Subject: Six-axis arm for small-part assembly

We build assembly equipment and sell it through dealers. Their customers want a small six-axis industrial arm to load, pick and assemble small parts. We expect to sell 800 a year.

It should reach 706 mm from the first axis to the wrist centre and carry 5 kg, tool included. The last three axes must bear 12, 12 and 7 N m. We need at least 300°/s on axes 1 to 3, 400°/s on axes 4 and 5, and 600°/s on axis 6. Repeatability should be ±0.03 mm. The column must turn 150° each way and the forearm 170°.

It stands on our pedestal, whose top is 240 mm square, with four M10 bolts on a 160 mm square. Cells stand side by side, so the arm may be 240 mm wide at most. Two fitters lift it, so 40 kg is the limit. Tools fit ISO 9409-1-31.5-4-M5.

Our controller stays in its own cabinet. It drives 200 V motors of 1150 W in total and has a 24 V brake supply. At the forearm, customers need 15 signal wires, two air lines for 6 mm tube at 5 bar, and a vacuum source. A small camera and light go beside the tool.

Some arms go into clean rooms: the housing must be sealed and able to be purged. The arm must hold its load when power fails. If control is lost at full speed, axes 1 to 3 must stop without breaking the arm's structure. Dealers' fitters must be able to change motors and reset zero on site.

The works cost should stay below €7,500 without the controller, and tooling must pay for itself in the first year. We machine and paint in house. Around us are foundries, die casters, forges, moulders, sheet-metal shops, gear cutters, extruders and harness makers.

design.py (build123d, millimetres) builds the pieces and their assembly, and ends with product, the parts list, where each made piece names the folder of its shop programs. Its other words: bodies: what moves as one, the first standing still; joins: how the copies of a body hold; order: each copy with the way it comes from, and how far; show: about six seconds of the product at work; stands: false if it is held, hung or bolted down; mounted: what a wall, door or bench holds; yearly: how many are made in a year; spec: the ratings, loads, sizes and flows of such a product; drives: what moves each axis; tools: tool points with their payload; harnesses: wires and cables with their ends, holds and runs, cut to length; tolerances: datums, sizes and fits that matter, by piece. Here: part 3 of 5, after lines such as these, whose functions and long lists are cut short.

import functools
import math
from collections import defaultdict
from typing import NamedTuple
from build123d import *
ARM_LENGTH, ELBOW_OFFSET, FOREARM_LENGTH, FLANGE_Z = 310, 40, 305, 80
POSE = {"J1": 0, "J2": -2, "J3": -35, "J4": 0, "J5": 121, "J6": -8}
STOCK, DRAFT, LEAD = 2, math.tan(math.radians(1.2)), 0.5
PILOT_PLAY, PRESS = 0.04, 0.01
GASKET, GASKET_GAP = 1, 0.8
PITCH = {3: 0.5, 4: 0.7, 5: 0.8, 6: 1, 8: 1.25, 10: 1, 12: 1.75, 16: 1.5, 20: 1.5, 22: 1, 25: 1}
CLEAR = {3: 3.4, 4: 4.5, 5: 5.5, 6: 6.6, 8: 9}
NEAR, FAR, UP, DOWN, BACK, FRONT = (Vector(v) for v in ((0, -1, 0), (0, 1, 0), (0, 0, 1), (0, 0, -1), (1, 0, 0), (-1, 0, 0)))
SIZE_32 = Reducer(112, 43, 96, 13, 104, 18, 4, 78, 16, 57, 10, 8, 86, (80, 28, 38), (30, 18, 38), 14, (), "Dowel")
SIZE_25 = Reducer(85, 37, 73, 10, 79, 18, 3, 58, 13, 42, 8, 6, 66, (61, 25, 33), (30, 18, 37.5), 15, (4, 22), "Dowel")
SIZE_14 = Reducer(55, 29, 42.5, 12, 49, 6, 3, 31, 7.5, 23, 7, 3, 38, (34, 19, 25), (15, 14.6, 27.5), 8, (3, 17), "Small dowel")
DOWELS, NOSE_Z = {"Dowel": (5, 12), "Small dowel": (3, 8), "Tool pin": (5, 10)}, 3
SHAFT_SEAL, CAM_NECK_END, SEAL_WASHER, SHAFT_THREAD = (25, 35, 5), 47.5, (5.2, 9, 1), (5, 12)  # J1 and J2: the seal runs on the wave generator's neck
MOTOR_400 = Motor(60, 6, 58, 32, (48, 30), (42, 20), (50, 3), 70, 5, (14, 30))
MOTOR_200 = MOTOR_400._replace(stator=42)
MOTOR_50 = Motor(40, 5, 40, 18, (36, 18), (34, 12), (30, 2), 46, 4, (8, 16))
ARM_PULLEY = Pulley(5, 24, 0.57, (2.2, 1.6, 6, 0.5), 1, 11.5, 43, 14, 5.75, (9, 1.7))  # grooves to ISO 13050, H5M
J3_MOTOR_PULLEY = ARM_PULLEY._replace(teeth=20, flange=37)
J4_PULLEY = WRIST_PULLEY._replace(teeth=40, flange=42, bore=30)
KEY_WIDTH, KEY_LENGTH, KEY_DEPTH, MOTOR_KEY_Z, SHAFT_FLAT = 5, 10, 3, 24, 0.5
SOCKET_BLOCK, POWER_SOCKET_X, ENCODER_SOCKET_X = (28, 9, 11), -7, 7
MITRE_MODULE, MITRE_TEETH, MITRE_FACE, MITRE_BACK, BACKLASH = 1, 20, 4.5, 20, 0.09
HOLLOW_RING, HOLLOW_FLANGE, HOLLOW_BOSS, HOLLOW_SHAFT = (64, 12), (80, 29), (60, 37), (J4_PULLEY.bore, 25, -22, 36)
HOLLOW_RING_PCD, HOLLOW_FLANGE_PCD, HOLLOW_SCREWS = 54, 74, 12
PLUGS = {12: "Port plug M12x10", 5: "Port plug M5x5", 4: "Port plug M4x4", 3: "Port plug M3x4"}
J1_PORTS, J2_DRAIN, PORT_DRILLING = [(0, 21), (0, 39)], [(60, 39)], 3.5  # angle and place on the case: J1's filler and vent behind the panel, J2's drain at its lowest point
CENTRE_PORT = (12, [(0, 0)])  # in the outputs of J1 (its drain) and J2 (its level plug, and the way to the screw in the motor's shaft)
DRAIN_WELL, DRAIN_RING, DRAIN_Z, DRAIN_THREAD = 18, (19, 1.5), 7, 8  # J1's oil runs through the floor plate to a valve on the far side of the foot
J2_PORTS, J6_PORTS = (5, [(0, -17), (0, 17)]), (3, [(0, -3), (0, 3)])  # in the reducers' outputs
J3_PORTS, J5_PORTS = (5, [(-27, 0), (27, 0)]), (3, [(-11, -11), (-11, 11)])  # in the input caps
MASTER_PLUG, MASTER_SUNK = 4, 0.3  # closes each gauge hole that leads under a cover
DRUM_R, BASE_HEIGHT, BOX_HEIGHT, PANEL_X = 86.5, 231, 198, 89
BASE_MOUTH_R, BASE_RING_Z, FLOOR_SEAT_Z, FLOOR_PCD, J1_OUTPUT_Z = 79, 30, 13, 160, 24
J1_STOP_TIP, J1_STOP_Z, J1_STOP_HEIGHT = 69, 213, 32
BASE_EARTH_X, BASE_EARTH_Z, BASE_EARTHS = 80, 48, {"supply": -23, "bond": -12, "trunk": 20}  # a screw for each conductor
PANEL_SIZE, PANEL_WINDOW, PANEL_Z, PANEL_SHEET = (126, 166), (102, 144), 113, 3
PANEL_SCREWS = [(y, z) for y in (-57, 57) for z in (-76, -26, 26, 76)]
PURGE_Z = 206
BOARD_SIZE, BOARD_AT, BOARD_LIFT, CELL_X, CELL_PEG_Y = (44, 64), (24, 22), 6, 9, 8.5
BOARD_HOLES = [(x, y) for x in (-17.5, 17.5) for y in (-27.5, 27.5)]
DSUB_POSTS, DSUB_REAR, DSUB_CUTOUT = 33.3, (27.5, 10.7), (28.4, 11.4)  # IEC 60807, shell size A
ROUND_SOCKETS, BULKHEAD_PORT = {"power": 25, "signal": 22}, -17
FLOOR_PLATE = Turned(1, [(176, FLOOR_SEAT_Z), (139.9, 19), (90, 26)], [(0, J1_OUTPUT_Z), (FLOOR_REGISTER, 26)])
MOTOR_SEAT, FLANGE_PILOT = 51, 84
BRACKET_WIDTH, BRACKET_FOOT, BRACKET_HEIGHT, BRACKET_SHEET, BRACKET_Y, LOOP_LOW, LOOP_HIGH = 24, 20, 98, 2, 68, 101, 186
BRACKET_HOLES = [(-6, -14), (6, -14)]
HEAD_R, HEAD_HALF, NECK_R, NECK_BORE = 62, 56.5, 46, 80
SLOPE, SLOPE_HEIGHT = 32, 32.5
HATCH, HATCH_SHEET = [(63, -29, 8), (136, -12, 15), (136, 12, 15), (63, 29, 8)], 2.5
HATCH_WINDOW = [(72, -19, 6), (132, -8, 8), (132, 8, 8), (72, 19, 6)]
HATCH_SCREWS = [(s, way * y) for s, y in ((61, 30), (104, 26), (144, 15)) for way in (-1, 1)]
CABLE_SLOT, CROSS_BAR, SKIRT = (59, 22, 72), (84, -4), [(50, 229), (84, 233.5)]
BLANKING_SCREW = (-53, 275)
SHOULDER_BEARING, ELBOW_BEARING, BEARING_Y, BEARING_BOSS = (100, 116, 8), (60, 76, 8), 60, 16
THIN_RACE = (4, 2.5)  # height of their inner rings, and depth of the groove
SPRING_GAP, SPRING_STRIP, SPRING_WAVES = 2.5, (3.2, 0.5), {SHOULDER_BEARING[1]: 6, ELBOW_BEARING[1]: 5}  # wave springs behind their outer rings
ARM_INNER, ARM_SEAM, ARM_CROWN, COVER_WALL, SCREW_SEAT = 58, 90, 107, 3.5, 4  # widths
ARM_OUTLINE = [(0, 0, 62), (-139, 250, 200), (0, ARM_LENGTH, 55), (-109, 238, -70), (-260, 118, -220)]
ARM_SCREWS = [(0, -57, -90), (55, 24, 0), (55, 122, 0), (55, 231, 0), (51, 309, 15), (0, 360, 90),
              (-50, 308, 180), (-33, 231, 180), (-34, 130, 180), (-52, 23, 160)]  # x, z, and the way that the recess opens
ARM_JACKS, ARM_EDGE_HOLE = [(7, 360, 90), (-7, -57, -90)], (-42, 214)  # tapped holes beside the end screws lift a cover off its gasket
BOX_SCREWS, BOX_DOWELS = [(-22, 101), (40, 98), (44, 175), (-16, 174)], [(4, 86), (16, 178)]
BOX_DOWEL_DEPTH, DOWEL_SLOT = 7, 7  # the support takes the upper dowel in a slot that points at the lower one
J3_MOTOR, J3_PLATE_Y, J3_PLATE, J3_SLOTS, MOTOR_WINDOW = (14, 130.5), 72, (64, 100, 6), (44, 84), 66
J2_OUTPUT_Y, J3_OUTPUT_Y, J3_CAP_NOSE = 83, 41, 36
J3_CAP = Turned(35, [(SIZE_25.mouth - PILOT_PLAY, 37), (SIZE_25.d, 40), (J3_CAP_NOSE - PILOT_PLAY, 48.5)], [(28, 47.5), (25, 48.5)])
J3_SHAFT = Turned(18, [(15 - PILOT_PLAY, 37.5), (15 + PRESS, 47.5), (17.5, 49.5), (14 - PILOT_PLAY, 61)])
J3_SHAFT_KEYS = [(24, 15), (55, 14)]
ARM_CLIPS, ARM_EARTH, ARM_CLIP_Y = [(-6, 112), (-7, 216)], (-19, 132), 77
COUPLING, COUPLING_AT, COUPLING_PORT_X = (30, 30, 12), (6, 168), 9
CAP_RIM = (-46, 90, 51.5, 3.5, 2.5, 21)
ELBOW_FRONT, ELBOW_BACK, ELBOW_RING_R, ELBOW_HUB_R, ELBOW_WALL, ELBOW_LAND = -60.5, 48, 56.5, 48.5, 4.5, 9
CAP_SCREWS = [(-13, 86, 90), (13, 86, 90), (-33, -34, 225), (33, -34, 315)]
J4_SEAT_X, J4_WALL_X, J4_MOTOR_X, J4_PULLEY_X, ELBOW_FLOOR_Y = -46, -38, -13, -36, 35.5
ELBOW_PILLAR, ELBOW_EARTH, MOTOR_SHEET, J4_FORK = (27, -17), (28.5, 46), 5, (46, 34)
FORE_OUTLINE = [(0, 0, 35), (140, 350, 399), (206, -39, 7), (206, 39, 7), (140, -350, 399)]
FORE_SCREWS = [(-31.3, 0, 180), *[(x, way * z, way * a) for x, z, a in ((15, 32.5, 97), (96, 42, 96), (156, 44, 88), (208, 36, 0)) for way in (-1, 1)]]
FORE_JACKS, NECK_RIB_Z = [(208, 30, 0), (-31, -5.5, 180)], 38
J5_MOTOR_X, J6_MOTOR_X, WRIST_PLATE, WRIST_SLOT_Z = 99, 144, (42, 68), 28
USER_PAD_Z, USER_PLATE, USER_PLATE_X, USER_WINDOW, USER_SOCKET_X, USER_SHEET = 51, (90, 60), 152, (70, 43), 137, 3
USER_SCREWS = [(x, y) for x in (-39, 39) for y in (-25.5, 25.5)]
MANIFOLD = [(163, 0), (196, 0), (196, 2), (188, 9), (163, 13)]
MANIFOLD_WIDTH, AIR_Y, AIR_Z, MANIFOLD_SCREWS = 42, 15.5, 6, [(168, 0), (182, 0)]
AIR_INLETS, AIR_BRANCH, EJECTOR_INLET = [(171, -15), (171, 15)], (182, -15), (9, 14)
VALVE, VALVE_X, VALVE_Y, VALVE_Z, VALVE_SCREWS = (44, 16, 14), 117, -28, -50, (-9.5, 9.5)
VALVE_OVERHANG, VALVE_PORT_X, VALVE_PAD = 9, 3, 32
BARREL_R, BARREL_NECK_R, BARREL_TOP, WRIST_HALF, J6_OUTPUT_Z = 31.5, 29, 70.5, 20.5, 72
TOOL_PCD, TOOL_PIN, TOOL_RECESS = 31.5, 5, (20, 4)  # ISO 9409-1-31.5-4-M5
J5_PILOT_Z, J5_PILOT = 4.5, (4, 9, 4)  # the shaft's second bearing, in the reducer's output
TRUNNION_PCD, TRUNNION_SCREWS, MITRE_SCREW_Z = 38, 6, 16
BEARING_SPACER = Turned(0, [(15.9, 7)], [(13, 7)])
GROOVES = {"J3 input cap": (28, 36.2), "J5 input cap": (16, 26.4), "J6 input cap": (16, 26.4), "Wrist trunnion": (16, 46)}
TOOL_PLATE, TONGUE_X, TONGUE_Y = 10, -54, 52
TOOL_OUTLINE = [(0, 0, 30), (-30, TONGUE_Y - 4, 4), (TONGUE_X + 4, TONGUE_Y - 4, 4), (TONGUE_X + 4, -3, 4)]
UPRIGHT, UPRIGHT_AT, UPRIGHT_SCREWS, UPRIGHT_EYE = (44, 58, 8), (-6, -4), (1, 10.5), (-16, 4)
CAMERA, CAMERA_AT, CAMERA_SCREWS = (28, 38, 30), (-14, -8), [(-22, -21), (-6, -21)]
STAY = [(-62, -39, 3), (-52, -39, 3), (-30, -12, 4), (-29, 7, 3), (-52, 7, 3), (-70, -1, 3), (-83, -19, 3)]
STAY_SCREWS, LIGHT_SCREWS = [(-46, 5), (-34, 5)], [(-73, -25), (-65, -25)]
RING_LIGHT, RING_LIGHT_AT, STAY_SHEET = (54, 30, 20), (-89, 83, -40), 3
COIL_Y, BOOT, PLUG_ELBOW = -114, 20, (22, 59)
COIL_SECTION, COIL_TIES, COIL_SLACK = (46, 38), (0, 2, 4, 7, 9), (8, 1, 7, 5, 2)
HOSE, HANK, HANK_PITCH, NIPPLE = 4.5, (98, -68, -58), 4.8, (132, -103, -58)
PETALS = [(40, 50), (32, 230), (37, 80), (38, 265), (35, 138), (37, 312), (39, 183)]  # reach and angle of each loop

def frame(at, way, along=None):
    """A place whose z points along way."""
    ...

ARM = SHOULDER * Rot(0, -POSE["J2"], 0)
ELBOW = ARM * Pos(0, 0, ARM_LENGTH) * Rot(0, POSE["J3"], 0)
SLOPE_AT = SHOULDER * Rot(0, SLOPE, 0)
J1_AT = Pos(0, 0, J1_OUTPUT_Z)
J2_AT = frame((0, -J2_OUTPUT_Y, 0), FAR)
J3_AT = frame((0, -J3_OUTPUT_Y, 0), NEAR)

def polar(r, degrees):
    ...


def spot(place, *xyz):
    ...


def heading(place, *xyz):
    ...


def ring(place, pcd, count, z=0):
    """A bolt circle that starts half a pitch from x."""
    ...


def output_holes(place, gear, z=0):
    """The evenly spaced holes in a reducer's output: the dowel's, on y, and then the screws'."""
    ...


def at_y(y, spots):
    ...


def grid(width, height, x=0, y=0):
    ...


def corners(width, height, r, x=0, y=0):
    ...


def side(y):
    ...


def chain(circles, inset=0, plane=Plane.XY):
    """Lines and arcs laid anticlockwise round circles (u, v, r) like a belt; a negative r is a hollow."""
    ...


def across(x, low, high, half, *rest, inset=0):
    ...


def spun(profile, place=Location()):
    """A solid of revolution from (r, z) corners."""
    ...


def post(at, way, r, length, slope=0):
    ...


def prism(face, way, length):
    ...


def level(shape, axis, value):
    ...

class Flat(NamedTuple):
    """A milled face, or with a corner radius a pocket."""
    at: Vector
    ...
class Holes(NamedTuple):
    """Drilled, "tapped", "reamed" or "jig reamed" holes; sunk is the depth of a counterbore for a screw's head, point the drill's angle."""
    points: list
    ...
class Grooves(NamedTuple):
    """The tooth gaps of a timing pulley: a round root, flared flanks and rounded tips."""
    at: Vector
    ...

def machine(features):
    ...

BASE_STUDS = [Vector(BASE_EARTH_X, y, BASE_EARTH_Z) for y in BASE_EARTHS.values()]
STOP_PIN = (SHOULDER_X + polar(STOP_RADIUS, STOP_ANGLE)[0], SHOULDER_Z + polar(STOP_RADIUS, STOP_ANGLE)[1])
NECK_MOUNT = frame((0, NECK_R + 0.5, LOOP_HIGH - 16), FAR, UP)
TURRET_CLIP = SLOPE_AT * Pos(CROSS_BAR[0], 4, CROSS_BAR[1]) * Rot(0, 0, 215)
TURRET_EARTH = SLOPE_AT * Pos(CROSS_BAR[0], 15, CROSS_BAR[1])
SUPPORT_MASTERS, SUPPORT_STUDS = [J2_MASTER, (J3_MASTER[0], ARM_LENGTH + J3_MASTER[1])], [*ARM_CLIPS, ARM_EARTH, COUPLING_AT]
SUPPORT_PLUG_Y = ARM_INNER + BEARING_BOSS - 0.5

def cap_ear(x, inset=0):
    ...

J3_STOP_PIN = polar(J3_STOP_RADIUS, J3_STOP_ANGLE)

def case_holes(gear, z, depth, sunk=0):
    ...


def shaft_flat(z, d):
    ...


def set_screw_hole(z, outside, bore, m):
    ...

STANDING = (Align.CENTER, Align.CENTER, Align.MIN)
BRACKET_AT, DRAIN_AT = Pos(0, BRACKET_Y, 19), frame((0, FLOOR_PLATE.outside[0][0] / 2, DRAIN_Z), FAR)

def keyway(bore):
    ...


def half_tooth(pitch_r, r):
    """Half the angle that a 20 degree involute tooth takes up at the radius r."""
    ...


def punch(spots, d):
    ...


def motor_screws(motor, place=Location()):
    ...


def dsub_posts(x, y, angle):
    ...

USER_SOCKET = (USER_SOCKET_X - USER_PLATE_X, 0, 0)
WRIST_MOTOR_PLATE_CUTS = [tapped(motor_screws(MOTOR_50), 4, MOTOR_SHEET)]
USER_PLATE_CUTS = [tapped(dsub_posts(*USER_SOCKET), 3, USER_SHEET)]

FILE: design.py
def make_wrist_motor_plate():
    with BuildPart() as plate:
        with BuildSketch():
            RectangleRounded(*WRIST_PLATE, 10)
            Circle(MOTOR_50.pilot[0] / 2 + 0.15, mode=Mode.SUBTRACT)
            with GridLocations(0, 2 * WRIST_SLOT_Z, 1, 2):
                SlotCenterToCenter(4, CLEAR[4], mode=Mode.SUBTRACT)
        extrude(amount=MOTOR_SHEET)
        machine(WRIST_MOTOR_PLATE_CUTS)
    return plate.part


def make_user_plate():
    with BuildPart() as plate:
        with BuildSketch():
            RectangleRounded(*USER_PLATE, 5)
            with Locations(USER_SOCKET):
                RectangleRounded(*DSUB_CUTOUT, 2, mode=Mode.SUBTRACT)  # D-sub shell size A
            punch(USER_SCREWS + [(x - USER_PLATE_X, y) for x, y in MANIFOLD_SCREWS], CLEAR[3])
            near, far, branch = ((x - USER_PLATE_X, y, 5.25) for x, y in (*AIR_INLETS, AIR_BRANCH))
            add(chain([near, branch]), mode=Mode.SUBTRACT)
            punch([far], 2 * far[2])
        extrude(amount=USER_SHEET)
        machine(USER_PLATE_CUTS)
    return plate.part


TIE_SLOT, TIE_SLOTS = (6, 3), [LOOP_LOW - BRACKET_AT.position.Z + z for z in (-8, 8)]


def make_cable_bracket():
    with BuildPart() as bracket:
        with BuildSketch(Plane.YZ) as angle:
            Polygon((-BRACKET_FOOT, 0), (0, 0), (0, BRACKET_HEIGHT), (-BRACKET_SHEET, BRACKET_HEIGHT), (-BRACKET_SHEET, BRACKET_SHEET), (-BRACKET_FOOT, BRACKET_SHEET), align=None)
            fillet(angle.vertices().sort_by_distance((0, 0))[0], 2 * BRACKET_SHEET)
            fillet(angle.vertices().sort_by_distance((-BRACKET_SHEET, BRACKET_SHEET))[0], BRACKET_SHEET)
        extrude(amount=BRACKET_WIDTH / 2, both=True)
        with Locations(*BRACKET_HOLES):
            Hole(CLEAR[4] / 2)
        with BuildSketch(Plane.XZ):
            with Locations(*[(0, z) for z in TIE_SLOTS]):
                SlotCenterToCenter(*TIE_SLOT)
        extrude(amount=BRACKET_SHEET, mode=Mode.SUBTRACT)
    return bracket.part


def gasket(outline, opening, screws, m, notched=False, jacks=()):
    """A rubber frame with an eye round each screw and a tab that shuts each jacking hole; a notched one passes inside its screws."""
    with BuildPart() as rubber:
        with BuildSketch():
            add(outline)
            add(opening, mode=Mode.SUBTRACT)
            with Locations(*[s[:2] for s in screws]):
                Circle(CLEAR[m] / 2 + 3.3)
            for x, y, _ in jacks:
                with Locations((x, y)):
                    Circle(m + 1)
            add(outline, mode=Mode.INTERSECT)
            if notched:
                with Locations([Pos(x, y) * Rot(0, 0, angle) * Pos(5, 0) for x, y, angle in screws]):
                    SlotCenterToCenter(10, CLEAR[m], mode=Mode.SUBTRACT)
            else:
                punch(screws, CLEAR[m])
        extrude(amount=GASKET)
    return rubber.part


def make_panel_gasket():
    return gasket(chain(corners(*PANEL_SIZE, 6)), chain(corners(*PANEL_WINDOW, 8)), PANEL_SCREWS, 4)


def make_turret_gasket():
    return gasket(chain(HATCH, -0.3), chain(HATCH_WINDOW), HATCH_SCREWS, 4)


def make_arm_gasket():
    return gasket(chain(ARM_OUTLINE, -0.2), chain(ARM_OUTLINE, 4.5), ARM_SCREWS, 4, notched=True, jacks=ARM_JACKS)


def make_forearm_gasket():
    return gasket(chain(FORE_OUTLINE, -0.2), chain(FORE_OUTLINE, 4), FORE_SCREWS, 3, notched=True, jacks=FORE_JACKS)


def make_user_gasket():
    return gasket(chain(corners(*USER_PLATE, 5), -0.3), chain(corners(*USER_WINDOW, 5)), USER_SCREWS, 3)


def make_cap_gasket():
    rim, ear, opening = (Plane.YZ.to_local_coords(face) for face in (across(0, *CAP_RIM), cap_ear(0), across(0, *CAP_RIM, inset=ELBOW_LAND - 2)))
    return gasket(rim + ear, opening, CAP_SCREWS, 4)


def make_wrist_gasket():
    with BuildPart() as rubber:
        with BuildSketch():
            Circle(BARREL_R)
            Circle(SIZE_14.d / 2, mode=Mode.SUBTRACT)
        extrude(amount=GASKET)
    return rubber.part


def make_battery_board():
    with BuildPart() as board:
        with BuildSketch():
            Rectangle(*BOARD_SIZE)
            punch(BOARD_HOLES, 3.2)
            punch([(CELL_X, CELL_PEG_Y), (CELL_X, -CELL_PEG_Y)], 3.1)
        extrude(amount=1.6)
    return board.part


AIR_MANIFOLD_CUTS = [Holes([(MANIFOLD[0][0], y, AIR_Z) for y in (-AIR_Y, AIR_Y)], FRONT, 5, 5, "tapped"),
                     Holes([(x, y, 0) for x, y in (*AIR_INLETS, AIR_BRANCH)], DOWN, 5, 5, "tapped"),
                     *[Holes([(MANIFOLD[0][0], y, AIR_Z)], FRONT, 2.5, x - MANIFOLD[0][0]) for x, y in ((AIR_BRANCH[0], -AIR_Y), (AIR_INLETS[1][0], AIR_Y))],
                     Holes([(x, y, 0) for x, y in MANIFOLD_SCREWS], DOWN, 3, 7, "tapped")]


def make_air_manifold():
    with BuildPart() as manifold:
        with BuildSketch(Plane.XZ):
            Polygon(*MANIFOLD, align=None)
        extrude(amount=MANIFOLD_WIDTH / 2, both=True)
        machine(AIR_MANIFOLD_CUTS)
    return manifold.part


CAMERA_BRACKET_CUTS = [Holes([(0, 0, TOOL_PLATE)], UP, TOOL_RECESS[0], TOOL_PLATE, "reamed", True),
                       Holes(ring(Location(), TOOL_PCD, 4, TOOL_PLATE), UP, CLEAR[5], TOOL_PLATE, through=True),
                       Holes([(TOOL_PCD / 2, 0, TOOL_PLATE)], UP, TOOL_PIN, TOOL_PLATE, "reamed", True),
                       Holes([(TONGUE_X, y, TOOL_PLATE / 2) for y in UPRIGHT_SCREWS], FRONT, 4, 8, "tapped"),
                       Holes(at_y(TONGUE_Y, STAY_SCREWS), FAR, 3, 7, "tapped")]
CAMERA_UPRIGHT_CUTS = [Holes([(y, TOOL_PLATE / 2, 0) for y in UPRIGHT_SCREWS], DOWN, CLEAR[4], UPRIGHT[2], through=True, sunk=4.5),
                       Holes([(*s, 0) for s in CAMERA_SCREWS], DOWN, CLEAR[3], UPRIGHT[2], through=True)]


def make_camera_bracket():
    with BuildPart() as bracket:
        with BuildSketch():
            add(chain(TOOL_OUTLINE))
        extrude(amount=TOOL_PLATE)
        machine(CAMERA_BRACKET_CUTS)
    return bracket.part


def make_camera_upright():
    with BuildPart() as upright:
        with BuildSketch():
            with Locations(UPRIGHT_AT):
                RectangleRounded(*UPRIGHT[:2], 4)
            punch([UPRIGHT_EYE], 10)
        extrude(amount=UPRIGHT[2])
        machine(CAMERA_UPRIGHT_CUTS)
    return upright.part


def make_light_stay():
    with BuildPart() as stay:
        with BuildSketch():
            add(chain(STAY))
            punch(STAY_SCREWS + LIGHT_SCREWS, CLEAR[3])
        extrude(amount=STAY_SHEET)
    return stay.part


# ================================================================ bought units
def lathe(*profile, mode=Mode.ADD):
    revolve(Face(Wire.make_polygon([(r, 0, z) for r, z in profile])), Axis.Z, mode=mode)


def hexagon(flats, z, height, mode=Mode.ADD):
    extrude(Face(Wire.make_polygon([(*polar(flats / math.sqrt(3), 60 * k + 30), z) for k in range(6)])), height, UP, mode=mode)


def thread(male, m, start, end):
    return {"male": male, "d": m, "pitch": PITCH[m], "from": tuple(start), "to": tuple(end)}


def make_ring(bore, outside, width):
    with BuildPart() as part:
        lathe((bore / 2, 0), (outside / 2, 0), (outside / 2, width), (bore / 2, width))
    return part.part


def make_bearing_ring(bore, outside, width, outer):
    split = round(bore + 0.32 * (outside - bore), 1)
    return make_ring(split + 0.4, outside, width) if outer else make_ring(bore, split, width)


def make_thin_bearing_ring(bore, outside, width, outer):
    back, land = (outside / 2, bore / 2 + THIN_RACE[0] + 0.1) if outer else (bore / 2, bore / 2 + THIN_RACE[0])
    with BuildPart() as race:
        lathe((back, 0), (land, 0), (land - THIN_RACE[1], width / 2), (land, width), (back, width))
    return race.part


def make_cap_screw(m, length):
    head, key = {3: (5.5, 2.5), 4: (7, 3), 5: (8.5, 4), 6: (10, 5), 8: (13, 6)}[m]
    with BuildPart() as screw:
        lathe((0, -length), (m / 2 - 0.4, -length), (m / 2, 0.4 - length), (m / 2, 0), (head / 2, 0), (head / 2, 0.9 * m), (0.45 * head, m), (0, m))
        hexagon(key, 0.45 * m, m, Mode.SUBTRACT)
    return screw.part


def make_button_screw(m, length):
    head, height = 0.95 * m, 0.55 * m
    with BuildPart() as screw:
        with BuildSketch(Plane.XZ):
            with BuildLine():
                dome = RadiusArc((0.42 * m, height), (head, 0.15 * height), 1.1 * m)
                Polyline(dome @ 1, (head, 0), (m / 2, 0), (m / 2, 0.4 - length), (m / 2 - 0.4, -length), (0, -length), (0, height), dome @ 0)
            make_face()
        revolve(axis=Axis.Z)
        hexagon(m / 2 + 0.5, 0.4 * height, height, Mode.SUBTRACT)
    return screw.part


def make_set_screw(m, length):
    with BuildPart() as screw:
        lathe((0, -length), (m / 2 - 0.4, -length), (m / 2, 0.4 - length), (m / 2, 0), (0, 0))
        hexagon(m / 2, -0.39 * length, length, Mode.SUBTRACT)
    return screw.part


def make_dowel(d, length):
    with BuildPart() as dowel:
        lathe((0, 0), (0.4 * d, 0), (d / 2, d / 10), (d / 2, length - d / 10), (0.4 * d, length), (0, length))
    return dowel.part

def make_stop_pin(d, length, m, stud):
    with BuildPart() as pin:
        lathe((0, -stud), (m / 2 - 1, -stud), (m / 2, 1 - stud), (m / 2, 0), (d / 2, 0), (d / 2, length - 1), (d / 2 - 1, length), (0, length))
        hexagon(m / 2, length - 6, 6, Mode.SUBTRACT)
    return pin.part


def make_key():
    with BuildPart() as key:
        with BuildSketch():
            SlotOverall(KEY_LENGTH, KEY_WIDTH)
        extrude(amount=KEY_WIDTH)
    return key.part


def make_o_ring(bore, cord):
    with BuildPart() as seal:
        Torus((bore + cord) / 2, cord / 2)
    return seal.part


def make_shaft_seal():
    lip, r, width = SHAFT_SEAL[0] / 2, SHAFT_SEAL[1] / 2, SHAFT_SEAL[2]
    with BuildPart() as seal:
        lathe((lip, 0.5), (lip + 1.5, 0.5), (lip + 2, width - 1.2), (r - 1.2, width - 1.2), (r - 1.2, 0), (r, 0), (r, width), (lip + 1, width), (lip, 1.5))
    return seal.part


def make_wave_spring(bore):
    (width, thick), count = SPRING_STRIP, 8 * SPRING_WAVES[bore]
    rise = (SPRING_GAP + 0.3 - thick) / 2
    with BuildPart() as spring:
        edges = [Edge.make_spline([Vector(*polar(r, 360 * k / count), rise * (1 - math.cos(math.pi * k / 4)) - 0.15) for k in range(count)])
                 for r in (bore / 2 - 0.3 - width, bore / 2 - 0.3)]
        add(prism(Face.make_surface_from_curves(*edges), UP, thick))
    return spring.part


def make_drain_valve():
    with BuildPart() as valve:
        lathe((0, -8), (DRAIN_THREAD / 2, -8), (DRAIN_THREAD / 2, 0), (4.5, 0), (4.5, 18), (3, 18), (3, 22), (3.8, 22), (3, 26), (0, 26))
        hexagon(10, 10, 6)
        Hole(2.2)  # its bore
    return valve.part


def make_circlip(outside, thickness, wall):
    with BuildPart() as clip:
        with BuildSketch():
            Circle(outside / 2)
            Circle(outside / 2 - wall, mode=Mode.SUBTRACT)
            with Locations((outside / 2, 0)):
                Rectangle(outside / 2, outside / 4, mode=Mode.SUBTRACT)
        extrude(amount=thickness)
    return clip.part


def make_standoff(m, length, stud):
    with BuildPart() as standoff:
        hexagon({3: 4.7, 4: 7}[m], 0, length)
        add(post((0, 0, 0), DOWN, m / 2, stud))
        add(post((0, 0, length), DOWN, m / 2, min(length - 0.8, 9)), mode=Mode.SUBTRACT)
    return standoff.part


CLIP_REACH, CLIP_BAND, CLIP_TAB = 14, 1, 2


def make_cable_clip(d):
    with BuildPart() as clip:
        with BuildSketch(Plane.XZ):
            with Locations((-4.5, 0)):
                Rectangle(CLIP_REACH + 2, CLIP_TAB, align=(Align.MIN, Align.MIN))
            with Locations((CLIP_REACH, d / 2 + CLIP_BAND)):
                Circle(d / 2 + CLIP_BAND)
                Circle(d / 2, mode=Mode.SUBTRACT)
        extrude(amount=4.5, both=True)
        Hole(CLEAR[4] / 2)
    return clip.part


def make_tie_mount():
    with BuildPart() as mount:
        with BuildSketch():
            with Locations((10, 0)):
                RectangleRounded(32, 12, 2)
        extrude(amount=CLIP_TAB + 0.5)
        with Locations((16, 0, 0)):
            Box(18, 6, 2, mode=Mode.SUBTRACT)
        with Locations((8, 0, 0), (23, 0, 0)):
            Box(2, 6, 8, mode=Mode.SUBTRACT)
        Hole(CLEAR[4] / 2)
    return mount.part


def make_motor_pulley(wheel):
    r, end = wheel.flange / 2, wheel.width + wheel.rim
    with BuildPart() as pulley:
        lathe((wheel.bore / 2, 0), (r, 0), (r, wheel.hub), (wheel.d / 2, wheel.hub), (wheel.d / 2, wheel.width), (r, wheel.width), (r, end), (wheel.bore / 2, end))
        machine([Grooves((0, 0, wheel.width), UP, wheel, wheel.width - wheel.hub), set_screw_hole(wheel.screw_z, wheel.flange, wheel.bore, 3)])
    return pulley.part


def make_belt(pulley, driver, centres):
    wheels = [(0, 0, pulley.d / 2), (centres, 0, driver.d / 2)]
    with BuildPart() as belt:
        extrude(chain(wheels, -pulley.belt[1]) - chain(wheels), pulley.belt[0] / 2, both=True)
    return belt.part


def make_mitre_gear():
    pitch_r = MITRE_MODULE * MITRE_TEETH / 2
    cone = pitch_r * math.sqrt(2)
    toe = 1 - MITRE_FACE / cone
    side_points = [(pitch_r + h / math.sqrt(2), (cone + h) * half_tooth(cone, cone + h), pitch_r - h / math.sqrt(2)) for h in (-1.6, -0.8, -0.3, 0.3, 0.95)]
    tooth = [Vector(p) for p in side_points] + [Vector(x, -y, z) for x, y, z in side_points[::-1]]
    root = (pitch_r - 0.9, pitch_r + 0.9)
    with BuildPart() as gear:
        lathe((3, 8.5), (5, 8.5), (root[0] * toe, root[1] * toe), root, (8, 12), (8, MITRE_BACK), (3, MITRE_BACK))
        with PolarLocations(0, MITRE_TEETH):
            add(Solid.make_loft([Wire.make_polygon([p * size for p in tooth]) for size in (toe + 0.005, 0.995)], True))
        add(post((0, 0, MITRE_SCREW_Z), BACK, 1.5, 9), mode=Mode.SUBTRACT)
    return gear.part


def make_motor_stator(motor):
    half, shaft = motor.square / 2, motor.shaft[0] / 2 + 0.03
    with BuildPart() as case:
        with BuildSketch():
            RectangleRounded(motor.square, motor.square, half / 4)
        extrude(amount=-motor.stator)
        with BuildSketch(Plane.XY.offset(-motor.flange)):
            with PolarLocations(motor.pcd / 2 + 5, 4, 45):
                SlotCenterToCenter(10, 2 * motor.screw + 0.5)
        extrude(amount=-motor.stator, mode=Mode.SUBTRACT)
        Cylinder((motor.pilot[0] - PILOT_PLAY) / 2, motor.pilot[1], align=STANDING)
        with Locations(*motor_screws(motor)):
            Hole(CLEAR[motor.screw] / 2)
        lathe((0, 5), (shaft, 5), (shaft, -7), (motor.rotor / 2 + 0.5, -7), (motor.rotor / 2 + 0.5, 6 - motor.stator),
              (shaft, 6 - motor.stator), (shaft, -motor.stator), (0, -motor.stator), mode=Mode.SUBTRACT)
    return case.part


def motor_disc(motor, stage):
    """Radius and place of the brake's friction disc (stage 0) or the encoder's code disc (stage 1)."""
    return (motor.brake, motor.encoder)[stage][0] / 2 - 4, -motor.stator - stage * motor.brake[1] - 5


def make_motor_rotor(motor):
    shaft, end = (motor.shaft[0] - 2 * PRESS) / 2, motor_disc(motor, 1)[1]
    with BuildPart() as rotor:
        lathe((0, motor.shaft[1]), (shaft - LEAD, motor.shaft[1]), (shaft, motor.shaft[1] - LEAD), (shaft, -7.2), (motor.rotor / 2, -7.2),
              (motor.rotor / 2, 6.2 - motor.stator), (shaft, 6.2 - motor.stator), (shaft, end), (0, end))
        add([post((0, 0, z), UP, r, 2) for r, z in (motor_disc(motor, 0), motor_disc(motor, 1))])
        machine([Flat((7 - KEY_DEPTH, 0, MOTOR_KEY_Z), BACK, KEY_LENGTH, KEY_WIDTH, KEY_WIDTH / 2, KEY_DEPTH, UP) if motor.square > 40 else shaft_flat(10, 8)._replace(width=11)])
        if motor is MOTOR_400:
            add(post((0, 0, motor.shaft[1]), DOWN, SHAFT_THREAD[0] / 2, SHAFT_THREAD[1]), mode=Mode.SUBTRACT)
    return rotor.part


def make_motor_stage(motor, stage):
    (d, length), (disc, z), shaft = (motor.brake, motor.encoder)[stage], motor_disc(motor, stage), motor.shaft[0] / 2 + 0.5
    with BuildPart() as can:
        lathe((0, z + 5), (d / 2, z + 5), (d / 2, z + 6 - length), (d / 2 - 1, z + 5 - length), (0, z + 5 - length))
        add([post((0, 0, z - 0.5), UP, disc + 0.5, 3), post((0, 0, z + 5), DOWN, shaft, 5 if stage else length)], mode=Mode.SUBTRACT)
    return can.part


def make_motor_sockets():
    hanging = (Align.CENTER, Align.CENTER, Align.MAX)
    with BuildPart() as block:
        Box(*SOCKET_BLOCK, align=hanging)
        for x, mouth in ((POWER_SOCKET_X, (10.2, 7.2, 6.2)), (ENCODER_SOCKET_X, (10.3, 4.5, 3.2))):  # Micro-Fit 2x3, JST GH 7
            with Locations((x, 0, 0)):
                Box(*mouth, align=hanging, mode=Mode.SUBTRACT)
    return block.part


def o_ring_of(gear):
    """Bore and cord of the O-ring in a reducer's input face."""
    return gear.mouth + 2, 1.5 if gear.d > 60 else 1


def output_rim(gear, play=0):
    """The output ring's outside, with the vee in which the crossed rollers run."""
    r, middle, vee = (gear.out_d - PILOT_PLAY) / 2 + play, (gear.out_length + NOSE_Z) / 2, gear.out_length / 5
    return [(r, middle - vee), (r + vee, middle), (r, middle + vee), (r, gear.out_length)]


def make_reducer_case(gear, ports=()):
    r, (cam, start, end), (bore, cord) = (gear.d - PILOT_PLAY) / 2, gear.cam, o_ring_of(gear)
    rim = output_rim(gear, 0.04)
    with BuildPart() as case:
        lathe((rim[0][0], NOSE_Z), *rim, (cam / 2 + 1.8, gear.out_length), (cam / 2 + 1.8, start), (cam / 2 + 0.9, start), (cam / 2 + 0.9, end), (gear.mouth / 2, end),
              (gear.mouth / 2, gear.length), (r, gear.length), (r, gear.step), (gear.nose / 2, gear.step), (gear.nose / 2, NOSE_Z))
        lathe(*grid(1.35 * cord, 1.6 * cord, (bore + cord) / 2, gear.length), mode=Mode.SUBTRACT)
        machine([case_holes(gear, gear.length, gear.length - gear.step)])
        for angle, z in ports:
            mouth, inward, depth = (*polar(r, angle), z), Vector(polar(-1, angle)), r - (cam + 2 if z < start else gear.mouth - 1) / 2
            add([post(mouth, inward, 2.5, 6), post(mouth, inward, PORT_DRILLING / 2, depth)], mode=Mode.SUBTRACT)
    return case.part


def make_reducer_output(gear, *ports, pilot=None):
    rim, cup, floor = output_rim(gear), gear.cam[0] / 2 + 0.04, gear.out_length
    with BuildPart() as output:
        lathe((0, 0), (rim[0][0] - LEAD, 0), (rim[0][0], LEAD), *rim, (rim[0][0] - 2, floor), (rim[0][0] - 2, floor + 0.5), (cup + 0.8, floor + 0.5),
              (cup + 0.8, gear.cam[2]), (cup, gear.cam[2]), (cup, floor + 1.1), (0, floor + 1.1))
        (dowel, *screws), (d, length) = output_holes(Location(), gear), DOWELS[gear.dowel]
        add([post(dowel, UP, d / 2, length / 2), *[post(p, UP, gear.out_screw / 2, floor - 1) for p in screws]], mode=Mode.SUBTRACT)
        for m, spots in ports:
            add([post((*s, 0), UP, m / 2, floor + 2) for s in spots], mode=Mode.SUBTRACT)
        if pilot:
            add([post((0, 0, J5_PILOT_Z), UP, pilot[1] / 2, floor), post((0, 0, J5_PILOT_Z - 0.5), UP, pilot[1] / 2 - 1, floor)], mode=Mode.SUBTRACT)
    return output.part


def make_wave_generator(gear):
    (cam, start, end), (hub, first, last) = gear.cam, gear.hub
    with BuildPart() as generator:
        lathe((0, first), (hub / 2, first), (hub / 2, start), (cam / 2 - LEAD, start), (cam / 2, start + LEAD), (cam / 2, end), (0, end))
        add(post((0, 0, first), UP, gear.shaft / 2 + 1.2, last - first))
        if not gear.set_screw:
            lathe((0, end), (SHAFT_SEAL[0] / 2, end), (SHAFT_SEAL[0] / 2, CAM_NECK_END - 1), (SHAFT_SEAL[0] / 2 - LEAD, CAM_NECK_END), (0, CAM_NECK_END))
        Hole(gear.shaft / 2)
        if gear.shaft > 8:
            keyway(gear.shaft)
        if gear.set_screw:
            add(post((0, 0, gear.set_screw[1]), BACK, gear.set_screw[0] / 2, hub / 2), mode=Mode.SUBTRACT)
        else:
            add(post((0, 0, first), UP, hub / 2, MOTOR_SEAT - MOTOR_400.shaft[1] - first))
            Hole(CLEAR[SHAFT_THREAD[0]] / 2)
    return generator.part


def make_hollow_ring():
    r = (HOLLOW_RING[0] - PILOT_PLAY) / 2
    with BuildPart() as spline:
        lathe((HOLLOW_SHAFT[0] / 2 + 0.03, 0), (r - LEAD, 0), (r, LEAD), (r, 15), (r - 3, 18), (r, 21), (r, 25), (23, 25), (23, 8), (HOLLOW_SHAFT[0] / 2 + 0.03, 8))
        add([post(p, UP, 1.5, 10) for p in ring(Location(), HOLLOW_RING_PCD, HOLLOW_SCREWS)], mode=Mode.SUBTRACT)
    return spline.part


def make_hollow_output():
    r, start, (d, face), (boss, end), bore = HOLLOW_RING[0] / 2 + 0.02, HOLLOW_RING[1], HOLLOW_FLANGE, HOLLOW_BOSS, HOLLOW_SHAFT[0] / 2 + 0.03
    with BuildPart() as output:
        lathe((r, start), (d / 2, start), (d / 2, face), ((boss - PILOT_PLAY) / 2, face), ((boss - PILOT_PLAY) / 2, end), (bore, end), (bore, 28), (22, 28), (22, 9),
              (22.9, 9), (22.9, 26), (r, 26), (r, 21), (r - 3, 18), (r, 15))
        machine([Holes(ring(Location(), HOLLOW_FLANGE_PCD, HOLLOW_SCREWS, face), UP, CLEAR[3], face - start, through=True)])
        add(post((HOLLOW_FLANGE_PCD / 2, 0, face), DOWN, *(size / 2 for size in DOWELS["Small dowel"])), mode=Mode.SUBTRACT)
    return output.part


def make_hollow_shaft():
    d, bore, start, end = HOLLOW_SHAFT
    r = d / 2 - PRESS
    with BuildPart() as shaft:
        lathe((bore / 2, start), (r, start), (r, 8.2), (21.95, 8.2), (21.95, 16), (r + 2, 16), (r + 2, 27.8), (r, 27.8), (r, end), (bore / 2, end))
        machine([shaft_flat(J4_SEAT_X - J4_PULLEY_X - J4_PULLEY.screw_z, d)])
    return shaft.part


def make_round_socket(m):
    with BuildPart() as socket:
        lathe((0, -6), (m / 2 - 1, -6), (m / 2 - 1, -2), (m / 2 + 3, -2), (m / 2 + 3, 0), (m / 2, 0), (m / 2, 18), (0, 18))
    return socket.part


def make_nut(m, flats, height):
    with BuildPart() as nut:
        hexagon(flats, 0, height)
        Hole(m / 2)
    return nut.part


def make_round_plug(m):
    r = m / 2
    with BuildPart() as plug:
        lathe((r, 8), (r + 2.5, 8), (r + 2.5, 28), (r + 1.5, 28), (r + 1.5, 34), (10, 37), (0, 37), (0, 18), (r, 18))
        with BuildSketch(Plane.XY.offset(PLUG_ELBOW[1] - PLUG_ELBOW[0])):
            Circle(9.5)
        revolve(axis=Axis((0, PLUG_ELBOW[0], PLUG_ELBOW[1] - PLUG_ELBOW[0]), FRONT), revolution_arc=90)
        with Locations((0, 0, 14)), PolarLocations(r + 3.5, 12):
            Cylinder(1.8, 12, align=STANDING, mode=Mode.SUBTRACT)
    return plug.part


def dsub_shell(pins, z=0):
    """The D of a size A shell: the one round pins goes over the one round sockets."""
    return chain([(-9.3, -1.45, 2.5), (9.3, -1.45, 2.5), (9.8, 1.45, 2.5), (-9.8, 1.45, 2.5)], -0.7 * pins, Plane.XY.offset(z))


def make_dsub_socket(pins):
    with BuildPart() as socket:
        with BuildSketch():
            RectangleRounded(39.2, 12.5, 1.5)
            punch(dsub_posts(0, 0, 0), 3.2)
        extrude(amount=1)
        extrude(dsub_shell(pins), 6 if pins else 7)
        if pins:
            extrude(dsub_shell(False, 1), 6, mode=Mode.SUBTRACT)
        extrude(chain(corners(*DSUB_REAR, 2.5)), -5)
    return socket.part


def make_dsub_cap():
    with BuildPart() as cap:
        extrude(dsub_shell(True, 1.5), 9.5)
        fillet(level(cap.part, 2, 11), 1)
        extrude(dsub_shell(False), 7, mode=Mode.SUBTRACT)
    return cap.part


def make_dsub_hood(width, shoulder, length, screws, pins):
    with BuildPart() as hood:
        extrude(dsub_shell(pins, 1.5), 5)
        extrude(chain(corners(width, 15, 2), 0, Plane.XY.offset(6)), shoulder - 6)
        extrude(chain(corners(28, 15, 2), 0, Plane.XY.offset(shoulder)), length - shoulder)
        add([post((x, y, shoulder), UP, 2, screws - shoulder) for x, y in dsub_posts(0, 0, 0)])
        add([post((x, way * 7.5, length - 12), NEAR * way, 2.5, 1) for x in (-7.5, 7.5) for way in (-1, 1)], mode=Mode.SUBTRACT)
        if pins:
            extrude(dsub_shell(False), 7, mode=Mode.SUBTRACT)
    return hood.part


def make_controller_plug(width, thick, length, boot):
    with BuildPart() as plug:
        Box(width, thick, length, align=STANDING)
        chamfer(plug.edges().filter_by(Axis.Y).group_by(Axis.Z)[-1], width / 5)
        fillet(plug.edges(), 2)
        add(post((0, 0, length - 1), UP, boot / 2, BOOT + 1, 0.04))
        with Locations((0, 0, 16)), GridLocations(width, 0, 2, 1):
            Box(5, thick / 2, 12)
        with Locations(*[(0, 0, z) for z in (13, 16, 19)]), GridLocations(width + 5, 0, 2, 1):
            Box(1.4, thick, 1.2, mode=Mode.SUBTRACT)
        add([spun([(0, 1), (2.4, 1), (2.4, -1.6), (1.9, -1.6), (1.6, -0.5), (0, -0.3)], frame((x * width / 3.5, way * thick / 2, length / 2), FAR * way))
             for x in (-1, 1) for way in (-1, 1)], mode=Mode.SUBTRACT)
        Box(width - 8, thick - 7, 6, align=STANDING, mode=Mode.SUBTRACT)
    return plug.part


def make_fitting(m, stud, flats, nut, d, length, bore):
    with BuildPart() as fitting:
        lathe((0, -stud), (m / 2, -stud), (m / 2, 0), (d / 2, 0), (d / 2, length - 3), (d / 2 - 1.2, length - 3), (d / 2 - 1.2, length - 1.2), (d / 2, length - 1.2), (d / 2, length), (0, length))
        hexagon(flats, 0, nut)
        Hole(bore / 2)
    return fitting.part


def make_hose_coupling():
    width, length, height = COUPLING
    with BuildPart() as coupling:
        with BuildSketch(Plane.XZ):
            with Locations((0, height / 2)):
                RectangleRounded(width, height, 3)
                with GridLocations(2 * COUPLING_PORT_X, 0, 2, 1):
                    Circle(2, mode=Mode.SUBTRACT)
        extrude(amount=length / 2, both=True)
        Hole(CLEAR[4] / 2)
    return coupling.part


def make_air_bulkhead():
    with BuildPart() as elbow:
        add(make_fitting(10, 12, 14, 5, 13, 22, 4))
        add(post((0, 0, -12), DOWN, 4.4, 9.5))
        add([post((0, 0, -11), DOWN, 2, 7), post((0, 0, BULKHEAD_PORT), FAR, 3, 5)], mode=Mode.SUBTRACT)
    return elbow.part


def make_spiral_hose():
    loops = [Vector(HANK) + Vector(x, -HANK_PITCH * (k + (n + 1) / 6), z) for k, (reach, angle) in enumerate(PETALS)
             for n, (x, z) in enumerate(polar(share * reach, angle + turn) for share, turn in ((0.4, -30), (0.8, -18), (1, 0), (0.8, 18), (0.4, 30), (0, 0)))]
    port, tail = Vector(VALVE_X + VALVE_PORT_X, VALVE_Y - VALVE[1] / 2 - 6, VALVE_Z - VALVE[2] / 2), Vector(NIPPLE)
    with BuildPart() as hose:
        with BuildLine() as path:
            Spline(port + NEAR, port + NEAR * 3, port + (3, -9, 0), (134, -58, -55), (140, -64, -47), (132, -69, -40), *loops[2:], tail + FRONT * 8, tail + FRONT)
        with BuildSketch(path.wire() ^ 0):
            Circle(HOSE / 2)
        sweep(path=Wire([path.edge().trim(k / 16, (k + 1) / 16) for k in range(16)]))
        add([spun([(0, -5), (HOSE / 2, -5), (HOSE / 2, 0), (3, 0), (3, 3), (0, 3)], frame(at, way)) for at, way in ((port, NEAR), (tail, FRONT))])
    return hose.part


def make_cable_tie():
    with BuildPart() as tie:
        extrude(chain(corners(*COIL_SECTION, 12), -1.2) - chain(corners(*COIL_SECTION, 12)), 2.3, both=True)
        with Locations((COIL_SECTION[0] / 2 + 3.5, 0, 0)):
            Box(6, 7, 7)
    return tie.part


def make_face_seal():
    """A vee ring as fitted: one leg sticks under the turret's skirt, the other wipes the top of the base."""
    (r0, z0), (r, z) = SKIRT
    heel = z - 4 * (z - z0) / (r - r0)
    with BuildPart() as seal:
        lathe((r - 4, heel), (r, z), (r, z - 0.6), (r - 3, heel - 0.5), (r + 1.5, BASE_HEIGHT + 0.5), (r + 1.3, BASE_HEIGHT - 0.2), (r - 4, heel - 1))
    return seal.part


def make_ejector():
    with BuildPart() as ejector:
        with Locations((-VALVE_OVERHANG, 0, 0)):
            Box(*VALVE, align=STANDING)
        fillet(ejector.edges().filter_by(Axis.X), 1.5)
        add(post((VALVE_PORT_X, VALVE[1] / 2, VALVE[2] / 2), FAR, 4.5, 6))
        add(post((VALVE_PORT_X, VALVE[1] / 2 + 1, VALVE[2] / 2), FAR, HOSE / 2, 5), mode=Mode.SUBTRACT)
        d, depth = EJECTOR_INLET
        add(post((0, 0, 0), DOWN, d / 2, depth + 4))
        add(post((0, 0, -depth), BACK, 2, d), mode=Mode.SUBTRACT)
        with Locations(*[(x, 0) for x in VALVE_SCREWS]):
            Hole(CLEAR[3] / 2)
    return ejector.part


def make_camera():
    with BuildPart() as camera:
        extrude(chain(corners(*CAMERA[:2], 3, *CAMERA_AT)), -CAMERA[2])
        chamfer(level(camera.part, 2, -CAMERA[2]), 1.5)
        add(post((CAMERA_AT[0], CAMERA_AT[1] - CAMERA[1] / 2, -CAMERA[2] / 2), NEAR, 10, 2.5))
        add([post((*s, 0), DOWN, 1.5, 6) for s in CAMERA_SCREWS], mode=Mode.SUBTRACT)
        for x, z in grid(CAMERA[0] - 9, CAMERA[2] - 9, CAMERA_AT[0], -CAMERA[2] / 2):
            add(post((x, CAMERA_AT[1] - CAMERA[1] / 2 + 1, z), NEAR, 2, 2.5))
        add([post((CAMERA_AT[0] - CAMERA[0] / 2, y, z), BACK, 1, 2) for y, z in grid(CAMERA[1] - 14, CAMERA[2] - 12, CAMERA_AT[1], -CAMERA[2] / 2)], mode=Mode.SUBTRACT)
    return camera.part


LIGHT_HOLES = [Vector(x, TONGUE_Y + STAY_SHEET, z) - Vector(RING_LIGHT_AT) for x, z in LIGHT_SCREWS]


def make_ring_light():
    outside, bore, height = RING_LIGHT
    with BuildPart() as light:
        lathe((outside / 2 - 3, 0), (outside / 2, 0), (outside / 2, height), (bore / 2, height), (bore / 2, 6), (outside / 2 - 3, 6))
        with Locations((LIGHT_HOLES[0] + LIGHT_HOLES[1]) / 2):
            Box(16, 17, 10, align=(Align.CENTER, Align.MIN, Align.CENTER))
        with Locations((0, 0, 1)), PolarLocations(19, 12, 15):
            Cone(1.2, 2.5, 5, align=STANDING)
        add([post(p, FAR, 1.5, 7) for p in LIGHT_HOLES], mode=Mode.SUBTRACT)
        with Locations(Rot(0, 0, 250) * Pos(outside / 2, 0, 12)):
            Box(8, 14, 9, mode=Mode.SUBTRACT)
    return light.part


# ================================================================ places and order of assembly
PLACES, BODIES, JOINS, SOCKETS, CLIPS, EARTHS, NAMED = defaultdict(list), defaultdict(list), [], {}, {}, {}, {}
FLIP = Rot(180, 0, 0)
# All screws, plugs and spacers but the earth screws go in with medium thread locker, which also seals the through holes; it is not among the joins
# The reducer of J2, J3 and J5 locates its joint. The outer ring of the second bearing slides in an H7 seat, so the joint comes apart by hand.
# The J2 motor comes out through the far bearing, once the screw in its shaft is undone through the level port; the wave generator stays in the gear.
# J1 and J2 run in ISO VG 68 gear oil; J3 to J6 and the mitre gears in lithium grease NLGI 2 for strain wave gears.
# J1 fills behind the panel and drains at the valve in the foot; J2 fills under the belt cover and drains through the underside of the turret's head.
# Of each pair of grease plugs one is the inlet and the other the outlet; the J4 unit is sealed for life.


def copy(piece, place, body):
    PLACES[piece].append(place)
    BODIES[body].append(f"{piece}-{len(PLACES[piece])}")
    return BODIES[body][-1]


def last(piece):
    return f"{piece}-{len(PLACES[piece])}"


def step(copies, place, travel):
    """The copies come in along the z of place, from below it if travel is negative."""
    return {"put": copies, "from": tuple(heading(place, 0, 0, math.copysign(1, travel))), "travel": abs(travel)}


def put(piece, place, body, travel=30, join=None):
    name = copy(piece, place, body)
    if join:
        JOINS.append([name, last(join[0]), join[1]])
    return step([name], place, travel)


def first(piece, place, body):
    return {"put": [copy(piece, place, body)]}


def group(name, steps, place, travel):
    return [{"group": name, "steps": steps}, step([f"@{name}"], place, travel)]


def fasten(piece, place, spots, body, lift=0, travel=None):
    """Like fasteners at spots (x, y) of place, their heads toward its z."""
    length = float(piece.rpartition("x")[2]) if "x" in piece[-4:] else 10
    return step([copy(piece, place * Pos(*tuple(s)[:2], lift), body) for s in spots], place, travel or length + 4)


def bolt_ring(piece, place, pcd, count, body):
    return fasten(piece, place, ring(Location(), pcd, count), body)


def set_screw(m, place, z, tip, body):
    length = 6 if m == 4 else 4
    return put(f"Set screw M{m}x{length}", place * frame((tip + length, 0, z), BACK), body, 16)


def plugs(ports, place, body):
    return fasten(PLUGS[ports[0]], place, ports[1], body)


def output_screws(piece, place, gear, z, body):
    """The screws into the output of the reducer at place, with their heads at z."""
    return fasten(piece, place * Pos(0, 0, z) * FLIP, output_holes(FLIP, gear)[1:], body)


def earth(name, place, body):
    """A serrated washer on bare metal, and the screw that clamps a ring terminal to it; the wire leaves along x."""
    steps = [fasten("Earth lock washer", place, [(0, 0)], body), fasten("Earth screw M4x8", place, [(0, 0)], body, 1.4)]
    EARTHS[name] = last("Earth screw M4x8"), place
    return steps


def key(place, z, d, body):
    return put("Key", place * frame((d / 2 - KEY_DEPTH, 0, z), BACK, UP), body, 8)


def bearing(size, place, inner, outer, travel):
    return step([copy(f"Bearing {size} inner ring", place, inner), copy(f"Bearing {size} outer ring", place, outer)], place, travel)


def clip(name, d, place, body):
    steps = [put(f"Cable clip {d}", place, body, 5), fasten("Cap screw M4x8", place, [(0, 0)], body, CLIP_TAB)]
    CLIPS[name] = {"by": last(f"Cable clip {d}"), "at": tuple(spot(place, CLIP_REACH, 0, d / 2 + CLIP_BAND)), "along": tuple(heading(place, 0, 1, 0))}
    return steps


def on_encoder(motor, turn=None):
    """Where a motor's sockets stand on its encoder: facing the rear, or sideways at an angle."""
    end = -motor.stator - motor.brake[1] - motor.encoder[1]
    return Pos(0, 0, end - SOCKET_BLOCK[2]) * FLIP if turn is None else Rot(0, 0, turn) * frame((SOCKET_BLOCK[2] / 2, 0, end - SOCKET_BLOCK[1] / 2), BACK)


def servo(axis, watts, motor, place, body, sockets, screw):
    parts = [copy(f"Motor {watts} W {part}", place, body) for part in ("stator", "brake", "encoder")]
    parts += [copy(f"Motor {watts} W sockets", place * sockets, body), copy(f"Motor {watts} W rotor", place, f"{axis} rotor")]
    SOCKETS[axis], NAMED[f"{axis} motor"], NAMED[f"{axis} rotor"] = (parts[3], place * sockets), [parts[0], parts[4]], place
    holder = place * Pos(0, 0, -motor.flange) * FLIP
    return [step(parts, place, -40), fasten(screw, holder, motor_screws(motor, FLIP), body)]


def pulley(name, piece, wheel, place, body, travel, flipped=False):
    """A pulley from z = 0 of place upward; each belt has a flange on either side."""
    tip = wheel.bore / 2 + (KEY_WIDTH - KEY_DEPTH if wheel in (ARM_PULLEY, J3_MOTOR_PULLEY) else -SHAFT_FLAT)
    NAMED[name] = copy(piece, place * Pos(0, 0, wheel.width) * FLIP if flipped else place, body)
    return [step([NAMED[name]], place, travel), set_screw(3, place, wheel.screw_z, tip, body)]


def belt(axis, wheel, place, body):
    """The belt round the driven pulley at place; its motor lies along x."""
    return {"put": [copy(f"{axis} belt", place * Pos(0, 0, (wheel.width + wheel.hub * (wheel is not ARM_PULLEY)) / 2), body)], "in_place": "wound"}


def reducer(axis, gear, place, case, output, shaft, turn=0, output_turn=0):
    """The wave generator goes on its shaft. The gear set gets its dowel on the press, with an anvil in its empty cup, and then slides over it."""
    cam, face, (bore, cord) = place * Rot(0, 0, turn), place * Rot(0, 0, output_turn), o_ring_of(gear)
    NAMED[f"{axis} input"] = place
    if gear.set_screw:
        m, z = gear.set_screw
        fixing = [set_screw(m, cam, z, gear.shaft / 2 + (KEY_WIDTH - KEY_DEPTH if m == 4 else -SHAFT_FLAT), shaft)]
    else:
        hub = cam * Pos(0, 0, gear.hub[1]) * FLIP
        fixing = [put("Sealing washer", hub, shaft, 10), fasten("Cap screw M5x14", hub, [(0, 0)], shaft, SEAL_WASHER[2])]
    gear_set = [{"put": [copy(f"{axis} flexspline", face, output), copy(f"{axis} circular spline", place, case)]},
                put(gear.dowel, face * Pos(0, gear.out_pcd / 2, -DOWELS[gear.dowel][1] / 2), output, -12, (f"{axis} flexspline", "press"))]
    return [put(f"{axis} wave generator", cam, shaft, -30), *fixing,
            put(f"O-ring {bore}", place * Pos(0, 0, gear.length - 0.4 * cord), case, -30), *group(f"{axis} gear set", gear_set, place, -45)]


def direct_drive(axis, place, output, sockets, output_turn=0):
    motor = place * Pos(0, 0, MOTOR_SEAT) * Rot(0, 180, 0)
    steps = [first("Motor flange", place, "turret"), put("Shaft seal", place * Pos(0, 0, 42), "turret", 15, ("Motor flange", "press")),
             *servo(axis, 400, MOTOR_400, motor, "turret", sockets, "Cap screw M5x14"), key(motor, MOTOR_KEY_Z, 14, f"{axis} rotor"),
             *reducer(axis, SIZE_32, place, "turret", output, f"{axis} rotor", 180, output_turn)]
    steps += [plugs((5, [(0, z)]), place * Rot(0, 0, angle) * frame((SIZE_32.d / 2 - 0.2, 0, 0), BACK), "turret") for angle, z in (J1_PORTS if axis == "J1" else J2_DRAIN)]
    steps += [plugs(ports, place * Rot(0, 0, output_turn) * FLIP, output) for ports in (J2_PORTS, CENTRE_PORT) if axis == "J2"]
    return [*group(f"{axis} drive", steps, place, -190), bolt_ring("Cap screw M4x45", place * Pos(0, 0, SIZE_32.step) * FLIP, SIZE_32.pcd, SIZE_32.count, "turret")]


def cartridge(housing, shaft, size, seats, place, body, turning, way, turn=0):
    """Ball bearings are pressed on a shaft from the side way, up to its collar; then they slide with it into their housing, up to a lip and behind a circlip."""
    steps, (bore, z) = [first(shaft, place * Rot(0, 0, turn), turning)], GROOVES[housing]
    for k, seat in enumerate(seats):
        if k:
            steps += [put("Bearing spacer", place * Pos(0, 0, at), body, 35 * way) for at in (min(seats) + 5 + n * BEARING_SPACER.outside[0][1] for n in range(2)) if at < max(seats)]
        steps.append(bearing(size, place * Pos(0, 0, seat), turning, body, 35 * way))
        JOINS.append([last(f"Bearing {size} inner ring"), f"{shaft}-1", "press"])
    return [first(housing, place, body), *group(f"{turning} spindle", steps, place, 60 * way),
            put(f"Circlip {bore}", place * Pos(0, 0, z + 0.05), body, 12 * way, (housing, "snap"))]


def cover(piece, seal, place, flat, spots, screw, body, outward):
    """A gasket on the face flat, the cover on it, and the cover's screws."""
    face = flat if outward > 0 else flat * FLIP
    return [step([copy(seal, flat * Pos(0, 0, outward * GASKET_GAP / 2 - GASKET / 2), body)], face, 40), step([copy(piece, place, body)], face, 60),
            fasten(screw, face, [(s[0], outward * s[1]) for s in spots], body, GASKET_GAP + (HATCH_SHEET if piece == "Turret cover" else SCREW_SEAT))]


def near_face(link, y):
    """A place on a link at y whose x and y are the link's x and z."""
    return link * side(y).location


def far_spots(spots):
    return [(s[0], -s[1]) for s in spots]


def build_base():
    return [first("Base", Location(), "base"), put("Floor plate", Location(), "base", -40),
            bolt_ring("Cap screw M6x16", Pos(0, 0, FLOOR_PLATE.start) * FLIP * Pos(0, 0, -6.5), FLOOR_PCD, 12, "base"),
            put("Drain valve", DRAIN_AT, "base", 25), put("Drain O-ring", J1_AT * Pos(0, 0, -0.4 * DRAIN_RING[1]), "base", 10),
            put("Cable bracket", BRACKET_AT, "base", 230), fasten("Cap screw M4x8", BRACKET_AT, BRACKET_HOLES, "base", BRACKET_SHEET),
            put("Purge port", frame((PANEL_X, 0, PURGE_Z), BACK), "base", 15),
            *[s for name, at in zip(BASE_EARTHS, BASE_STUDS) for s in earth(name, frame(at, BACK, UP), "base")]]


def build_turret():
    steps = [first("Turret", Location(), "turret"), put("J1 face seal", Location(), "turret", -170, ("Turret", "glue")),
             put("J1 stop pin", frame((0, 0, J1_STOP_Z), FRONT), "turret", 40, ("Turret", "press")),
             *direct_drive("J1", J1_AT, "base", Pos(-6, 0, 0) * on_encoder(MOTOR_400)),
             put("Tie mount", NECK_MOUNT, "turret", 5), fasten("Button screw M4x8", NECK_MOUNT, [(0, 0)], "turret", CLIP_TAB + 0.5)]
    return [*group("turret", steps, Location(), 220),
            output_screws("Cap screw M8x25", Location(), SIZE_32, 10, "base"),
            *direct_drive("J2", SLOPE_AT * J2_AT, "lower arm", frame((-SOCKET_BLOCK[2] / 2, (MOTOR_400.square + SOCKET_BLOCK[1]) / 2, -36), FRONT, UP), -SLOPE - POSE["J2"]),
            *clip("turret", 14, TURRET_CLIP, "turret"), *earth("turret", TURRET_EARTH, "turret"),
            fasten("Cap screw M4x8", near_face(Location(), 3 - HEAD_HALF), [BLANKING_SCREW], "turret"),
            put("J2 stop pin", frame((STOP_PIN[0], HEAD_HALF, STOP_PIN[1]), FAR), "turret", 25)]

def build_lower_arm():
    j3, plate = ARM * Pos(0, 0, ARM_LENGTH) * J3_AT, near_face(ARM, -J3_PLATE_Y) * Pos(*J3_MOTOR)
    drive = [*cartridge("J3 input cap", "J3 input shaft", 3902, (37.5,), j3, "lower arm", "J3 input", -1),
             *[key(j3, z, d, "J3 input") for z, d in J3_SHAFT_KEYS], *reducer("J3", SIZE_25, j3, "lower arm", "elbow", "J3 input", 0, -POSE["J3"]),
             plugs(J3_PORTS, j3 * Pos(0, 0, J3_CAP.outside[1][1]), "lower arm")]
    belt_z = J3_SHAFT.outside[2][1]
    motor = [first("J3 motor plate", plate, "lower arm"), *servo("J3", 200, MOTOR_200, plate, "lower arm", Pos(10, 0, 0) * Rot(0, 0, 90) * on_encoder(MOTOR_200), "Cap screw M5x12"),
             key(plate, MOTOR_KEY_Z, 14, "J3 rotor"),
             *pulley("J3 motor pulley", "J3 motor pulley", J3_MOTOR_PULLEY, plate * Pos(0, 0, belt_z + J3_OUTPUT_Y - J3_PLATE_Y), "J3 rotor", 20, True)]
    box = near_face(ARM, ARM_INNER) * FLIP
    steps = [step([copy("Lower arm", ARM, "lower arm")], plate, 130),
             output_screws("Cap screw M8x20", ARM * J2_AT, SIZE_32, J2_OUTPUT_Y - ARM_SEAM, "lower arm"),
             *group("J3 drive", drive, j3, -70), bolt_ring("Cap screw M3x35", j3 * Pos(0, 0, SIZE_25.step) * FLIP, SIZE_25.pcd, SIZE_25.count, "lower arm"),
             *pulley("J3 pulley", "Arm pulley", ARM_PULLEY, j3 * Pos(0, 0, belt_z), "J3 input", 20),
             step([copy("Elbow housing", ELBOW, "elbow")], j3, -40),
             output_screws("Cap screw M6x16", ELBOW * J3_AT, SIZE_25, ELBOW_FLOOR_Y - J3_OUTPUT_Y, "elbow"),
             *group("J3 motor", motor, plate, 130), fasten("Washer M4", plate, grid(*J3_SLOTS), "lower arm", J3_PLATE[2]),
             fasten("Cap screw M4x14", plate, grid(*J3_SLOTS), "lower arm", J3_PLATE[2] + 0.8),
             belt("J3", ARM_PULLEY, j3 * Pos(0, 0, belt_z) * Rot(0, 0, math.degrees(math.atan2(J3_MOTOR[1] - ARM_LENGTH, J3_MOTOR[0]))), "lower arm")]
    for (size, _, width), z, link, body in ((SHOULDER_BEARING, 0, "Turret", "turret"), (ELBOW_BEARING, ARM_LENGTH, "Elbow housing", "elbow")):
        steps.append(bearing(size, ARM * frame((0, BEARING_Y, z), FAR), body, "lower arm", 30))
        steps.append(put(f"Wave spring {size}", ARM * frame((0, BEARING_Y + width, z), FAR), "lower arm", 20))
        JOINS.append([last(f"Bearing {size} inner ring"), last(link), "press"])
    steps += [put("Dowel", box * Pos(*s, -BOX_DOWEL_DEPTH), "lower arm", 15, ("Lower arm", "press")) for s in far_spots(BOX_DOWELS)]
    coupling = ARM * frame((COUPLING_AT[0], ARM_CLIP_Y, COUPLING_AT[1]), FAR)
    steps += [put("Stop pin", ELBOW * frame((J3_STOP_PIN[0], HEAD_HALF, J3_STOP_PIN[1]), FAR), "elbow", 20),
              step([copy("Arm support", ARM, "lower arm")], box, 40), fasten("Cap screw M6x16", box, far_spots(BOX_SCREWS), "lower arm", 7),
              plugs((MASTER_PLUG, far_spots(SUPPORT_MASTERS)), box * Pos(0, 0, SUPPORT_PLUG_Y - ARM_INNER - MASTER_SUNK), "lower arm"),
              put("Hose coupling", coupling, "lower arm", 10), fasten("Cap screw M4x20", coupling, [(0, 0)], "lower arm", COUPLING[2])]
    for name, d, (x, z) in zip(("arm low", "arm high"), (14, 11), ARM_CLIPS):
        steps += clip(name, d, ARM * frame((x, ARM_CLIP_Y, z), FAR), "lower arm")
    return steps + earth("arm", ARM * frame((ARM_EARTH[0], ARM_CLIP_Y, ARM_EARTH[1]), FAR, UP), "lower arm")
